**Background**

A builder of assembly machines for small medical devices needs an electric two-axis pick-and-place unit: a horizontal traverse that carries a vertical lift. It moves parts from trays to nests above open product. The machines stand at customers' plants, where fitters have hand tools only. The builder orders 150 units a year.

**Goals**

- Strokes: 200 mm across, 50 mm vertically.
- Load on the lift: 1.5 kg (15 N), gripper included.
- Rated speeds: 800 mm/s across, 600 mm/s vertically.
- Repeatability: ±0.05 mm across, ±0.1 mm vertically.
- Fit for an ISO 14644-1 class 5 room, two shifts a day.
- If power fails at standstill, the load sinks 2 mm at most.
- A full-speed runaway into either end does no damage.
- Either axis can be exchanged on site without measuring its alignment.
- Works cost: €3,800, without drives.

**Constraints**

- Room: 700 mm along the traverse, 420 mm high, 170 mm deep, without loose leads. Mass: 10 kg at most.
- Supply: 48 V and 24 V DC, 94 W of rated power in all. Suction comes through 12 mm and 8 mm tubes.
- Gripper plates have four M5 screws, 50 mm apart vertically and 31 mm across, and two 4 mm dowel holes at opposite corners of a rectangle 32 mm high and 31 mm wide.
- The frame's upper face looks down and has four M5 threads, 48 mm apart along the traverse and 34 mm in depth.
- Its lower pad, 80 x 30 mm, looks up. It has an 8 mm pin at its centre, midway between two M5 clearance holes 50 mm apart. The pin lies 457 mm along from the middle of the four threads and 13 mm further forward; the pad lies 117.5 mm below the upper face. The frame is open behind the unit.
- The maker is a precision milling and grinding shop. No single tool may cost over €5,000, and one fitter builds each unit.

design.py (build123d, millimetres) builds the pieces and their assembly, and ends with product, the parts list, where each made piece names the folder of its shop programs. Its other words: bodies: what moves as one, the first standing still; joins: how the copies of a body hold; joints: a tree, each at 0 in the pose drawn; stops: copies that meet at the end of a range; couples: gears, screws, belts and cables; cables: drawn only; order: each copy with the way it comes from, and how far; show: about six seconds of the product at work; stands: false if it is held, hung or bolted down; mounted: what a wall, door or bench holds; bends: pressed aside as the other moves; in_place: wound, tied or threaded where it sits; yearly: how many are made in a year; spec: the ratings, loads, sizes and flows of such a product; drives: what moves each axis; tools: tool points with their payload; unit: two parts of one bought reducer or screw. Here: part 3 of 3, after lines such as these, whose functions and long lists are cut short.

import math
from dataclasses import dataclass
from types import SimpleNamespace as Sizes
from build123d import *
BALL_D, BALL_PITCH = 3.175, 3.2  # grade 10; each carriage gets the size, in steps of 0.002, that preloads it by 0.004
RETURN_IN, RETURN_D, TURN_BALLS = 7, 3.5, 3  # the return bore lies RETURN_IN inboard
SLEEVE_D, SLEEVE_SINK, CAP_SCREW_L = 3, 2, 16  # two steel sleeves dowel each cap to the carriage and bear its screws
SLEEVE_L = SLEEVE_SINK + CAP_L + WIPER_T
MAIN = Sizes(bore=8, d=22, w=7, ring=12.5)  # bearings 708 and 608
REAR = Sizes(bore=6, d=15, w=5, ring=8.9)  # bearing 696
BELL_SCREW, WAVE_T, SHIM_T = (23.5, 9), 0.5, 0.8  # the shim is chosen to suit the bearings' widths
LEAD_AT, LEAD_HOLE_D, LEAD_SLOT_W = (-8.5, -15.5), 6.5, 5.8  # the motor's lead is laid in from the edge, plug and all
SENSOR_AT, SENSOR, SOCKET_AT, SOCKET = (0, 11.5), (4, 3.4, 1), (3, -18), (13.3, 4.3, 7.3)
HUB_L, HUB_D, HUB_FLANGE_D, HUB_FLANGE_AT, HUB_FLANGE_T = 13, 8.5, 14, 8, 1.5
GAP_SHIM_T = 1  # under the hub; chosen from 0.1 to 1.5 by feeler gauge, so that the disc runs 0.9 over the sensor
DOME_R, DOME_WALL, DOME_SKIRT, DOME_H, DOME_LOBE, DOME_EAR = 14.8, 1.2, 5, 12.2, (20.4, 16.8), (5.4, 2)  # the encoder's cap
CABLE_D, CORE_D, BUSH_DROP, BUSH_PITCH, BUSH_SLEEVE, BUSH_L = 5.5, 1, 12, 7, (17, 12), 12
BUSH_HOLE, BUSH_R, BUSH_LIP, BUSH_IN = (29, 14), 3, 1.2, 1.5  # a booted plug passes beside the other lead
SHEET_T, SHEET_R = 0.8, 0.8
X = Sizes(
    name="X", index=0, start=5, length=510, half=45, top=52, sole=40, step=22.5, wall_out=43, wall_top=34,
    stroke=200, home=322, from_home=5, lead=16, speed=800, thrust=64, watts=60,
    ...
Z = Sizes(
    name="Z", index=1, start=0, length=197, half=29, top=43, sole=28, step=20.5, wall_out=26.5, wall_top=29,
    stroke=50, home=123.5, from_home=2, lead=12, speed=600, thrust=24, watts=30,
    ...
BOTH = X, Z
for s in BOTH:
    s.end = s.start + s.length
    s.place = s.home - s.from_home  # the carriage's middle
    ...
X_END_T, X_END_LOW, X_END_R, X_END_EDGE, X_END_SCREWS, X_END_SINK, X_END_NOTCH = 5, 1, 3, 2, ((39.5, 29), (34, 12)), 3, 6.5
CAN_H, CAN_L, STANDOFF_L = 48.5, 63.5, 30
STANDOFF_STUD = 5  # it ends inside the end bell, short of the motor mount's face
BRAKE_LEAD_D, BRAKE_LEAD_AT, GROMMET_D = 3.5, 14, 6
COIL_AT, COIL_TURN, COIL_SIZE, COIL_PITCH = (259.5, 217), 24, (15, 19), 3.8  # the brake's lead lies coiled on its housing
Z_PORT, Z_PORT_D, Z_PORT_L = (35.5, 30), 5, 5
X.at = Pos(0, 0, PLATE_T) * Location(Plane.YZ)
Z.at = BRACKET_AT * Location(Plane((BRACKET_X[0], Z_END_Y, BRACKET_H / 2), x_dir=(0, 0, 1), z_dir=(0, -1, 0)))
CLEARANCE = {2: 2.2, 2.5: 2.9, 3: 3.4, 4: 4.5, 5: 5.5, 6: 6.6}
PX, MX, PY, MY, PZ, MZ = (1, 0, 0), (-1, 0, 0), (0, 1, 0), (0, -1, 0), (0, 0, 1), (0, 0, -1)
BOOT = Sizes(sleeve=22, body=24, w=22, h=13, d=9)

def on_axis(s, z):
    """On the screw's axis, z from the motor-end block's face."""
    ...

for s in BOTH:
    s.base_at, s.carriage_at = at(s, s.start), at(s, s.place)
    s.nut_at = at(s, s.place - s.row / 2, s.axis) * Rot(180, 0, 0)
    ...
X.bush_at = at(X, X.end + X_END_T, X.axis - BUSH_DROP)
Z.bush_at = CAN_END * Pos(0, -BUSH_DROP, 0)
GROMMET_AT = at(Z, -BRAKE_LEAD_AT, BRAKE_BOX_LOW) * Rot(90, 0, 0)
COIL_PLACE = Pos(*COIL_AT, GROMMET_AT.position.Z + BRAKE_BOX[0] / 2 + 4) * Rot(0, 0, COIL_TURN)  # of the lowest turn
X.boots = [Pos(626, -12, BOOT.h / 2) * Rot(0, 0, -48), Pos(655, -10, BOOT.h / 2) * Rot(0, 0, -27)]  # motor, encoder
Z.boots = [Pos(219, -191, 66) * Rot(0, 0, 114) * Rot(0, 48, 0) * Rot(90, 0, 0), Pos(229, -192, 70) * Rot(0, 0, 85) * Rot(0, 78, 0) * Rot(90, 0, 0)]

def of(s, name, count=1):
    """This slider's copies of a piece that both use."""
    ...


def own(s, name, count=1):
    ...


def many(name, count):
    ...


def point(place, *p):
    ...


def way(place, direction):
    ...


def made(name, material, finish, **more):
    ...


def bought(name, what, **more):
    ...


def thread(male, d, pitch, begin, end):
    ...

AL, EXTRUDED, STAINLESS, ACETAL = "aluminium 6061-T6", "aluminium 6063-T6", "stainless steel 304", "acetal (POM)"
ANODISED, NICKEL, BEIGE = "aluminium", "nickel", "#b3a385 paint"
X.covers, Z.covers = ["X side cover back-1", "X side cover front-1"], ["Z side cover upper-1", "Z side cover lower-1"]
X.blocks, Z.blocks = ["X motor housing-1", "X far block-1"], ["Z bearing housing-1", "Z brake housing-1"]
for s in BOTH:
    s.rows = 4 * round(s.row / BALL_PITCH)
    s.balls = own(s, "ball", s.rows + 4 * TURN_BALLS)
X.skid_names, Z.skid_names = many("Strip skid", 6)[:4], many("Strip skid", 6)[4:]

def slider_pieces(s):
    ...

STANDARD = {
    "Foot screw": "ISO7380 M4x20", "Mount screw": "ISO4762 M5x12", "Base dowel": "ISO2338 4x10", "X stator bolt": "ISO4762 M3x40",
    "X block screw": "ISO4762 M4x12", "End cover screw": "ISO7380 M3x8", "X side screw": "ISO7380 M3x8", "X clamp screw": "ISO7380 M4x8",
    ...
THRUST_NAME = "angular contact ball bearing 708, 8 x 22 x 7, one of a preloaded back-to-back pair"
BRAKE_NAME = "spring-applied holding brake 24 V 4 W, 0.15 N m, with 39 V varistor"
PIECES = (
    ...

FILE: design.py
    slider_pieces(X) | slider_pieces(Z) | {name: {"bought": what, "finish": "stainless steel"} for name, what in STANDARD.items()}
    | made("End mount", "aluminium A356", NICKEL) | made("Mount shoe", AL, NICKEL) | made("Mount foot", AL, NICKEL) | made("Bracket", AL, NICKEL)
    | made("X motor housing", AL, ANODISED) | made("X far block", AL, ANODISED) | made("X front cover", AL, ANODISED) | made("X rear cover", AL, ANODISED)
    | made("X side cover back", EXTRUDED, ANODISED) | made("X side cover front", EXTRUDED, ANODISED) | made("X motor cover", "PA12", "#aaa7a2 paint")
    | made("Z side cover upper", EXTRUDED, ANODISED) | made("Z side cover lower", EXTRUDED, ANODISED)
    | made("Z bearing housing", AL, BEIGE) | made("Z brake housing", AL, BEIGE) | made("Z brake cap", AL, BEIGE)
    | made("Z motor mount", AL, ANODISED) | made("Z motor can", STAINLESS, "stainless steel")
    | made("Return cap", ACETAL, "white plastic") | made("Clamp ring", "steel C45", "blackened steel") | made("End bell", AL, ANODISED)
    | made("Return guide", ACETAL, "white plastic") | made("Cap plate", STAINLESS, "stainless steel") | made("Strip skid", ACETAL, "white plastic")
    | made("Encoder hub", AL, ANODISED) | made("Encoder board", "FR4", "green plastic") | made("Encoder cap", "PA12", "black plastic")
    | bought("Cap sleeve", f"ground dowel sleeve {SLEEVE_D} x {CLEARANCE[2]} x {SLEEVE_L}", material="stainless steel 303", finish="stainless steel", grams=0.3)
    | bought("Guide lubricator", f"oil-filled resin lubricator pad for a {BALL_D} mm ball groove", material="HDPE", finish="white plastic", grams=0.2)
    | bought("Encoder shim", f"shim washer {REAR.bore} x {HUB_D} x {GAP_SHIM_T}", material="steel", finish="steel", grams=0.2)
    | bought("Port plug", "hexagon socket blanking plug M5 with gasket", material="brass", finish="nickel", grams=1.5, threads=[thread(True, 5, 0.8, 0, -Z_PORT_L)])
    | bought("Cable tie", "cable tie 2.5 x 100, cut short", material="PA6", finish="#1e8a34 plastic", grams=0.2)
    | bought("Brake body", BRAKE_NAME, material="steel", finish="zinc steel", grams=90) | bought("Brake disc", BRAKE_NAME, material="steel", finish="blackened steel", grams=10)
    | bought("Thrust bearing inner", THRUST_NAME, material="steel", finish="steel", grams=4) | bought("Thrust bearing outer", THRUST_NAME, material="steel", finish="steel", grams=8)
    | bought("Wave washer", "bearing preload wave washer 11 x 14.8", material="spring steel", finish="blackened steel", grams=0.2)
    | bought("Shim", f"shim washer 11 x 14.8 x {SHIM_T}", material="steel", finish="steel", grams=0.5)
    | bought("Encoder disc", "reflective glass code disc 26 mm, 850 lines and index", material="glass", finish="chrome", grams=1.2)
    | bought("Encoder sensor", "reflective encoder sensor AEDR-8500, A B I, 5 V", material="PC", finish="black plastic", grams=0.1)
    | bought("Encoder socket", "keyed connector JST GH, 8 poles, header and plug", material="PA6", finish="white plastic", grams=0.5)
    | bought("Brake grommet", f"rubber cable grommet {BRAKE_LEAD_D} x {GROMMET_D}", material="rubber", finish="black rubber", grams=0.2)
    | bought("Motor grommet", f"slit rubber cable grommet {CABLE_D} x {LEAD_HOLE_D}", material="rubber", finish="black rubber", grams=0.2)
    | bought("Z side screw", "countersunk screw ISO 7046, cross recess, M3 x 8", material="steel", finish="stainless steel", grams=0.5, threads=[thread(True, 3, 0.5, -1.7, -8)])
    | bought("Can standoff", f"hexagon standoff M3 x {STANDOFF_L}, male and female, {STANDOFF_STUD} mm stud", material="brass", finish="brass", grams=6,
             threads=[thread(True, 3, 0.5, 0, -STANDOFF_STUD), thread(False, 3, 0.5, STANDOFF_L, STANDOFF_L - 8)])
    | bought("X suction fitting", "push-in bulkhead fitting for 12 mm tube, M8 x 1", material="PBT", finish="black plastic", grams=12, threads=[thread(True, 8, 1, 0, -7)])
    | bought("Z suction elbow", "push-in elbow for 8 mm tube, M5", material="PBT", finish="black plastic", grams=7, threads=[thread(True, 5, 0.8, 0, -Z_PORT_L)])
    | bought("Tie anchor", "self-adhesive cable tie anchor 13 x 13", material="PA6", finish="white plastic", grams=0.7)
    | bought("Plug boot", "rubber connector boot", material="rubber", finish="black rubber", grams=6)
    | bought("Motor plug", "keyed plug, 9 poles, 50 V 6 A", material="PA6", finish="white plastic", grams=4)
    | bought("Encoder plug", "keyed plug, 8 poles, 50 V 3 A", material="PA6", finish="white plastic", grams=3)
)


def spindle(s):
    return (own(s, "ball screw") + of(s, "Thrust bearing inner", 2) + of(s, "Screw bearing inner") + own(s, "rotor spacer") + own(s, "key") + own(s, "rotor") + of(s, "Rotor nut")
            + of(s, "Rear bearing inner") + of(s, "Encoder shim") + of(s, "Encoder hub") + of(s, "Encoder disc") + of(s, "Encoder nut") + (["Brake disc-1", "Brake nut-1"] if s is Z else []))


def slide(s):
    return (own(s, "carriage") + own(s, "raceway", 2) + own(s, "return liner", 2) + s.balls + of(s, "Return cap", 4) + of(s, "Return guide", 4) + of(s, "Cap sleeve", 8)
            + of(s, "Guide lubricator", 4) + of(s, "Cap plate", 4) + of(s, "Return cap screw", 8) + s.skid_names
            + own(s, "ball nut") + of(s, "Ball nut screw", 4) + own(s, "lubricator") + own(s, "strip guide") + own(s, "carriage cover")
            + own(s, "cover screw", 2 * len(s.hood_screws)) + own(s, "carriage dowel", 2))


Z_BODY = (
    ["Z base-1", *Z.blocks, *Z.covers, "Z stator-1", "Z motor mount-1", "Brake body-1", "Brake grommet-1", "Z brake cap-1", "Z strip-1", "Z motor can-1",
     "Z cable bush-1", "Z suction elbow-1", "Elbow nut-1", "Port plug-1", "Port plug nut-1", "Tie anchor-2", "Cable tie-1", "Base dowel-3", "Base dowel-4"]
    + [c for name, count in (("Z rail", 2), ("Z buffer", 4), ("Z stator bolt", 2), ("Motor mount screw", 4), ("Z block screw", 4), ("Brake screw", 2), ("Brake cap screw", 4),
                             ("Z side screw", 4), ("Z magnet strip", 2), ("Z strip clamp", 2), ("Z clamp screw", 4), ("Can standoff", 2), ("Can screw", 2)) for c in many(name, count)]
    + [c for name, count in (("Clamp ring", 1), ("Ring screw", 4), ("Thrust bearing outer", 2), ("Screw bearing outer", 1), ("Rear bearing outer", 1), ("Wave washer", 1), ("Shim", 1), ("End bell", 1),
                             ("End bell screw", 4), ("Motor grommet", 1), ("Encoder board", 1), ("Encoder sensor", 1), ("Encoder socket", 1), ("Board screw", 2), ("Encoder cap", 1),
                             ("Encoder cap screw", 2), ("Plug boot", 2), ("Motor plug", 1), ("Encoder plug", 1)) for c in of(Z, name, count)]
)
X.body, Z.body = "frame", "X carriage"


def slider_joins(s):
    base, carriage, screw, board = own(s, "base")[0], own(s, "carriage")[0], own(s, "ball screw")[0], of(s, "Encoder board")[0]
    boots, buffers = of(s, "Plug boot", 2), own(s, "buffer", 4)
    return (
        [[base, c, "stake"] for c in own(s, "rail", 2)] + [[carriage, c, "stake"] for c in own(s, "raceway", 2)]
        + [[c, carriage, "press"] for c in own(s, "lubricator") + own(s, "carriage dowel", 2) + s.skid_names]
        + [[c, of(s, "Return cap", 4)[k // 2], "press"] for k, c in enumerate(of(s, "Cap sleeve", 8))]
        + [[*of(s, "Screw bearing inner"), screw, "press"]]  # the far journal is k5; the nuts clamp the other inner rings
        + [[c, screw, "glue"] for c in of(s, "Rotor nut") + of(s, "Encoder nut") + ["Brake nut-1"] * (s is Z)]  # thread locker
        + [[c, s.blocks[k // 2], "press"] for k, c in enumerate(buffers)]
        + [[c, cover, "glue"] for c, cover in zip(own(s, "magnet strip", 2), s.covers)]
        + [[c, board, "solder"] for c in of(s, "Encoder sensor") + of(s, "Encoder socket")]
        + [[*of(s, "Encoder disc"), *of(s, "Encoder hub"), "glue"], [*of(s, "Motor grommet"), *of(s, "End bell"), "press"]]
        + [[*of(s, "Motor plug"), boots[0], "press"], [*of(s, "Encoder plug"), boots[1], "press"]]
    )


def put(copies, direction=None, travel=0):
    copies = [copies] if isinstance(copies, str) else list(copies)
    return {"put": copies, "from": list(direction), "travel": travel} if direction else {"put": copies}


def group(name, *steps):
    return {"group": name, "steps": list(steps)}

def cap_order(s, k, end, travel):
    """The two return caps at one end of a carriage, each filled aside with its greased balls."""
    inward, steps = [-v + 0.0 for v in end], []
    for i in (2 * k, 2 * k + 1):
        cap, balls = of(s, "Return cap", 4)[i], s.balls[s.rows + TURN_BALLS * i:][:TURN_BALLS]
        steps += [group(cap, put(cap), put(of(s, "Cap sleeve", 8)[2 * i:2 * i + 2], inward, 20), put(balls[1], inward, 20), put(balls[::2], inward, 20),
                        put(of(s, "Return guide", 4)[i], inward, 20)), put(f"@{cap}", end, travel)]
    return steps + [put(of(s, name, 4 * count)[2 * count * k:2 * count * (k + 1)], end, travel) for name, count in (("Guide lubricator", 1), ("Cap plate", 1), ("Return cap screw", 2))]


def nut_screw_order(s, front, up, sides, travel):
    """On X they pass the far bearing; on Z they are set in from above, beside the screw, and only the key passes it."""
    screws = of(s, "Ball nut screw", 4)
    if s is X:
        return [put(screws, front, travel)]
    return [{"put": [c], "path": [[20 * v for v in front], [3 * v for v in sides[k // 2]], [60 * v for v in up]]} for k, c in enumerate(screws)]


def slider_order(s):
    n, long = s.name, s.length + 200
    back, front, up, down = (way(s.at, d) for d in (PZ, MZ, PY, MY))
    sides = way(s.at, PX), way(s.at, MX)
    bearings = list(zip(*(of(s, f"Thrust bearing {ring}", 2) + of(s, f"Screw bearing {ring}") for ring in ("inner", "outer"))))
    buffers, block_screws = own(s, "buffer", 4), own(s, "block screw", 2 * len(s.floor_screws))
    steps = [put(own(s, "base"))]
    steps += [{"put": [c], "path": [[-8 * v for v in side], [60 * v for v in up]]} for c, side in zip(own(s, "rail", 2), sides)]
    steps += [
        group(f"{n} carriage", put(own(s, "carriage")), *[put(c, side, 20) for c, side in zip(own(s, "raceway", 2), sides)],
              put(own(s, "return liner", 2), back, s.row + 10), put(own(s, "lubricator"), front, 60), put(own(s, "carriage dowel", 2), up, 30), put(s.skid_names, up, 30)),
        put(f"@{n} carriage", back, long),  # onto a setting shim, which carries it until the balls are in
    ]
    steps += cap_order(s, 1, front, long) + [put(s.balls[k:s.rows:s.rows // 4], back, long) for k in range(s.rows // 4)] + cap_order(s, 0, back, long)
    # The far bearing is pressed on aside, with the bare screw's tail on the anvil.
    steps += [group(f"{n} screw", put(own(s, "ball screw") + own(s, "ball nut")), put(bearings[2], front, 40)),
              put(f"@{n} screw", front, long), put(of(s, "Clamp ring"), back, long),
              put(bearings[0], back, long), put(bearings[1], back, long), put(own(s, "rotor spacer"), back, long), put(own(s, "key"), up, 40),
              put(own(s, "rotor"), back, long), put(of(s, "Rotor nut"), back, long), put(of(s, "Rear bearing inner") + of(s, "Rear bearing outer"), back, long),
              group(f"{n} near block", put(s.blocks[0]), put(buffers[:2], front, 30)), put(f"@{n} near block", back, long),
              put(of(s, "Ring screw", 4), back, long), *[put(many("Motor housing dowel", 2), down, 30)] * (s is X), put(block_screws[2:], down, 30)]
    if s is Z:
        steps += [put("Z motor mount-1", back, long), put(many("Motor mount screw", 4), back, long)]
    steps += [
        put(own(s, "stator"), back, long), put(own(s, "stator bolt", 2), back, long),
        group(f"{n} end bell", put(of(s, "End bell")), put(of(s, "Shim"), front, 20), put(of(s, "Wave washer"), front, 20)),
        put(f"@{n} end bell", back, long), put(of(s, "End bell screw", 4), back, long), put(of(s, "Motor grommet"), back, 20),
        # With the carriage at home the nut settles on the screw, which its bearings now hold; the driver comes in through the open far end.
        *nut_screw_order(s, front, up, sides, long),
        group(f"{n} board", put(of(s, "Encoder board")), put(of(s, "Encoder sensor") + of(s, "Encoder socket"), back, 20)),
        put(f"@{n} board", back, long), put(of(s, "Board screw", 2), back, long), put(of(s, "Encoder shim"), back, long),
        group(f"{n} disc", put(of(s, "Encoder hub")), put(of(s, "Encoder disc"), back, 20)), put(f"@{n} disc", back, long), put(of(s, "Encoder nut"), back, long),
        put(of(s, "Encoder cap"), back, long), put(of(s, "Encoder cap screw", 2), back, long),
        group(f"{n} far block", put(s.blocks[1]), put(buffers[2:], back, 30)), put(f"@{n} far block", front, long),
        *[put(many("Far block dowel", 2), down, 30)] * (s is X), put(block_screws[:2], down, 30),
    ]
    if s is X:
        ends = many("End cover screw", 8)
        steps += [put("X front cover-1", front, 40), put(ends[:4], front, 20), put("X rear cover-1", back, 40), put(ends[4:], back, 20), put("X cable bush-1", back, 20)]
        port = [put("X suction fitting-1", sides[1], 20), put("Fitting nut-1", sides[0], 40), put("Tie anchor-1", sides[1], 20)]
    else:
        steps += [put(["Brake body-1", "Brake disc-1"], front, 60), put(many("Brake screw", 2), front, 60), put("Brake nut-1", front, 40),
                  put("Brake grommet-1", down, 20), put("Z brake cap-1", front, 30), put(many("Brake cap screw", 4), front, 30), put(many("Can standoff", 2), back, 50),
                  put("Z motor can-1", back, 80), put(many("Can screw", 2), back, 20), put("Z cable bush-1", back, 20), put("Tie anchor-2", down, 20)]
        port = [put(["Z suction elbow-1", "Port plug-1"], sides[1], 20), put(["Elbow nut-1", "Port plug nut-1"], sides[0], 40)]
    for k, side in enumerate(sides):
        steps += [group(f"{n} side {k + 1}", put(s.covers[k]), put(own(s, "magnet strip", 2)[k], up, 10), *(port if k else [])),
                  put(f"@{n} side {k + 1}", side, 60), put(own(s, "side screw", 4)[2 * k:2 * k + 2], side, 20)]
    steps += [put(own(s, "strip"), up, 50), put(own(s, "strip clamp", 2), up, 40), put(own(s, "clamp screw", 4), up, 40), put(own(s, "strip guide"), up, 50),
              put(own(s, "carriage cover"), up, 50), put(own(s, "cover screw", 2 * len(s.hood_screws)), up, 30)]
    if s is X:
        steps += [put("X motor cover-1", up, 50), put(many("Motor cover screw", 2), up, 40), put("Motor cover rear screw-1", back, 30)]
    return steps


def plug_order(s):
    steps = []
    for boot, plug, place in zip(of(s, "Plug boot", 2), of(s, "Motor plug") + of(s, "Encoder plug"), s.boots):
        steps += [group(plug, put(boot), put(plug, way(place, PX), 30)), put(f"@{plug}", PZ if s is X else MY, 150)]
    return steps


def lead(s, start, x, bends, boot):
    """From inside the motor's cover, through the bush, to a plug."""
    out = way(s.at, PZ)
    inside = [[s.body, p, out] for p in start + [inside_bush(s, x), point(s.bush_at, x, 0, BUSH_L)]]
    plug = [[s.body, point(boot, d, 0, 0), way(boot, PX)] for d in (0, BOOT.sleeve + BOOT.body - 12)]
    return {"d": CABLE_D, "finish": "black rubber", "through": inside + [[s.body, p, d] for p, d in bends] + plug}


def inside_bush(s, x):
    return point(s.bush_at, x, 0, -(X_END_T if s is X else SHEET_T) - BUSH_IN)


def leads(s, motor_bends, encoder_bends):
    motor = [point(on_axis(s, s.stator_at + s.stack), *LEAD_AT, 0), point(s.dome_at, *LEAD_AT, DOME_SKIRT - 1)]
    cores = [point(s.dome_at, *SOCKET_AT, SOCKET[2]), point(s.dome_at, SOCKET_AT[0] + 6, (SOCKET_AT[1] - BUSH_DROP) / 2, 15.5), inside_bush(s, BUSH_PITCH / 2)]
    return [lead(s, motor, -BUSH_PITCH / 2, motor_bends, s.boots[0]), lead(s, [], BUSH_PITCH / 2, encoder_bends, s.boots[1]),
            {"d": CORE_D, "finish": "grey plastic", "through": [[s.body, p, way(s.at, PZ)] for p in cores]}]


def brake_lead():
    (x, y, z), (rx, ry) = point(GROMMET_AT), COIL_SIZE
    through = [[Z.body, point(GROMMET_AT, 0, 0, d), list(PX)] for d in (-3, 2.5)] + [[Z.body, [x + 13, y + 9, z + 11], [0, 0.64, 0.77]]]
    for k in range(9):
        t = (k + 1) * math.pi / 2
        through.append([Z.body, point(COIL_PLACE, rx * math.cos(t), ry * math.sin(t), k * COIL_PITCH / 4), way(COIL_PLACE, (-math.sin(t), math.cos(t), 0.04))])
    return {"d": BRAKE_LEAD_D, "finish": "black rubber", "through": [[b, [round(v, 2) for v in p], d] for b, p, d in through]}


product = {
    "name": "Two-axis ball-screw pick and place",
    "yearly": 150,
    "pieces": PIECES,
    "stands": False,
    "mounted": ["End mount-1", "Mount foot-1"],
    "bodies": {
        "frame": ["X base-1"],
        "X screw": spindle(X),
        "X carriage": slide(X) + ["Bracket-1"] + many("Bracket screw", 4) + many("Lift screw", 4) + Z_BODY,
        "Z screw": spindle(Z),
        "Z carriage": slide(Z),
    },
    "joins": slider_joins(X) + slider_joins(Z) + [[c, "X base-1" if k < 2 else "Z base-1", "press"] for k, c in enumerate(many("Base dowel", 4))]
    + [["X cable bush-1", "X rear cover-1", "snap"], ["Z cable bush-1", "Z motor can-1", "snap"], ["Brake grommet-1", "Z brake housing-1", "snap"],
       ["Tie anchor-1", "X side cover front-1", "glue"], ["Tie anchor-2", "Z base-1", "glue"]] + [[c, "X base-1", "press"] for c in many("Far block dowel", 2) + many("Motor housing dowel", 2)],
    "joints": [j for s in BOTH for j in (
        {"name": s.name, "type": "slide", "on": s.body, "moves": f"{s.name} carriage", "at": point(s.carriage_at, 0, s.race_y, 0), "axis": way(s.at, MZ),
         "range": s.ends},  # the stroke, and the overtravel to the buffers
        {"name": f"{s.name} screw", "type": "hinge", "on": s.body, "moves": f"{s.name} screw", "at": point(on_axis(s, MAIN.w)), "axis": way(s.at, PZ)})],
    "stops": [{"joint": s.name, "at": end, "between": [*own(s, "carriage"), buffer]} for s in BOTH for end, buffer in zip(s.ends, own(s, "buffer", 4)[::2])],
    "couples": [{"follows": f"{s.name} screw", "drive": s.name, "ratio": 360 / s.lead, "between": own(s, "ball screw") + own(s, "ball nut"), "unit": True} for s in BOTH],
    "drives": [{"joint": s.name, "by": own(s, "stator") + own(s, "rotor"), "rated": s.thrust, "peak": 3 * s.thrust, "speed": s.speed, "brake": s is Z} for s in BOTH],
    "tools": [{"on": "Z carriage-1", "at": point(Z.carriage_at, 0, Z.pad_top, 0), "payload_kg": 1.5}],
    "bends": [[*own(s, "strip"), c] for s in BOTH for c in s.skid_names + own(s, "strip guide") + own(s, "carriage") + own(s, "carriage cover")],
    # Supply rails, from the host's cabinet:
    #   48 V DC, 3 A (9 A peak), through the host's stop contactor and slow fuses (X 2.5 A, Z 1.25 A) to two servo drives of 10 A (20 A peak).
    #   5 V DC, 0.2 A from each drive to its encoder board and Hall sensors; it stays on at a stop.
    #   24 V DC, 0.17 A, through a 0.5 A fuse, the stop relay and the Z drive's brake output. The coil has a varistor and no diode, and closes in 15 ms.
    # Stop button (category 1): the host's stop relay cuts the brake's supply and bids both drives stop at once, X within 25 mm. Z holds its
    #   torque while the brake closes, and the contactor drops 0.2 s later. Its break contacts then short each motor through three 1.5 ohm resistors.
    #   If the mains fails, these stop X within 40 mm, and Z sinks under 1 mm before its brake holds.
    # X motor, 2 A (6 A peak), and Z motor, 1 A (3 A peak): U, V, W and earth, 4 x 0.5 mm2, from the motor plug to the stator.
    #   Each drive is limited to these currents, which the plugs bear. It trips after 1 s at peak
    #   current (I2t) or at 1 mm of following error: a stall warms a winding by under 5 K. The fuses guard only the wiring.
    #   Both axes home toward their motors: X at half its rated current, and Z, which lifts its load on the way, at the whole of it.
    # Hall sensors, 5 x 0.14 mm2 in the same lead: the Z drive takes the load before the brake lets go.
    # Encoders: 5 V, 0 V and the RS-422 pairs A, B and index, 8 x 0.14 mm2 screened, from the encoder plug to the board's socket.
    # Z brake: 2 x 0.3 mm2 flying lead to the host's terminals. There are no limit switches: each axis homes on its buffers.
    "cables": leads(X, [([575, 1, 22], [0.96, 0, -0.28])], [([580, 6, 24], [0.97, 0, -0.24])])
    + leads(Z, [([243, -168, 101], [-0.4, -0.88, -0.25]), ([232, -191, 87], [-0.6, -0.45, -0.66])], [([246, -166, 108], [-0.3, -0.92, -0.25]), ([236, -190, 92], [-0.45, -0.5, -0.74])])
    + [brake_lead()],
    "order": slider_order(X) + [
        put(many("Base dowel", 2), MZ, 20), put("End mount-1", MZ, 100), put(many("Mount screw", 4), MZ, 30),
        group("second mount", put("Mount shoe-1"), put("Mount foot-1", PY, 20), put(many("Foot screw", 3), PY, 30)), put("@second mount", MZ, 90),
        put(many("Mount screw", 8)[4:], MZ, 30), put("Bracket-1", PZ, 40), put(many("Bracket screw", 4), PZ, 80),
        group("Z slider", *slider_order(Z), put(["Base dowel-3", "Base dowel-4"], PX, 20)), put("@Z slider", MX, 400), put(many("Lift screw", 4), PX, 120),
        {"put": ["Cable tie-1"], "in_place": "tied"},
    ] + plug_order(X) + plug_order(Z),
    "show": [{"move": {"Z": 48}, "seconds": 0.6}, {"move": {"Z": -2}, "seconds": 0.6}, {"move": {"X": 195}, "seconds": 1.4},
             {"move": {"Z": 48}, "seconds": 0.6}, {"move": {"Z": -2}, "seconds": 0.6}, {"move": {"X": 0, "Z": 0}, "seconds": 1.6}],
    "spec": {"grams": 8700, "volts": 48, "watts": 94,
             "loads": [{"on": "Z carriage-1", "newtons": 15, "way": list(PY)}]},
}
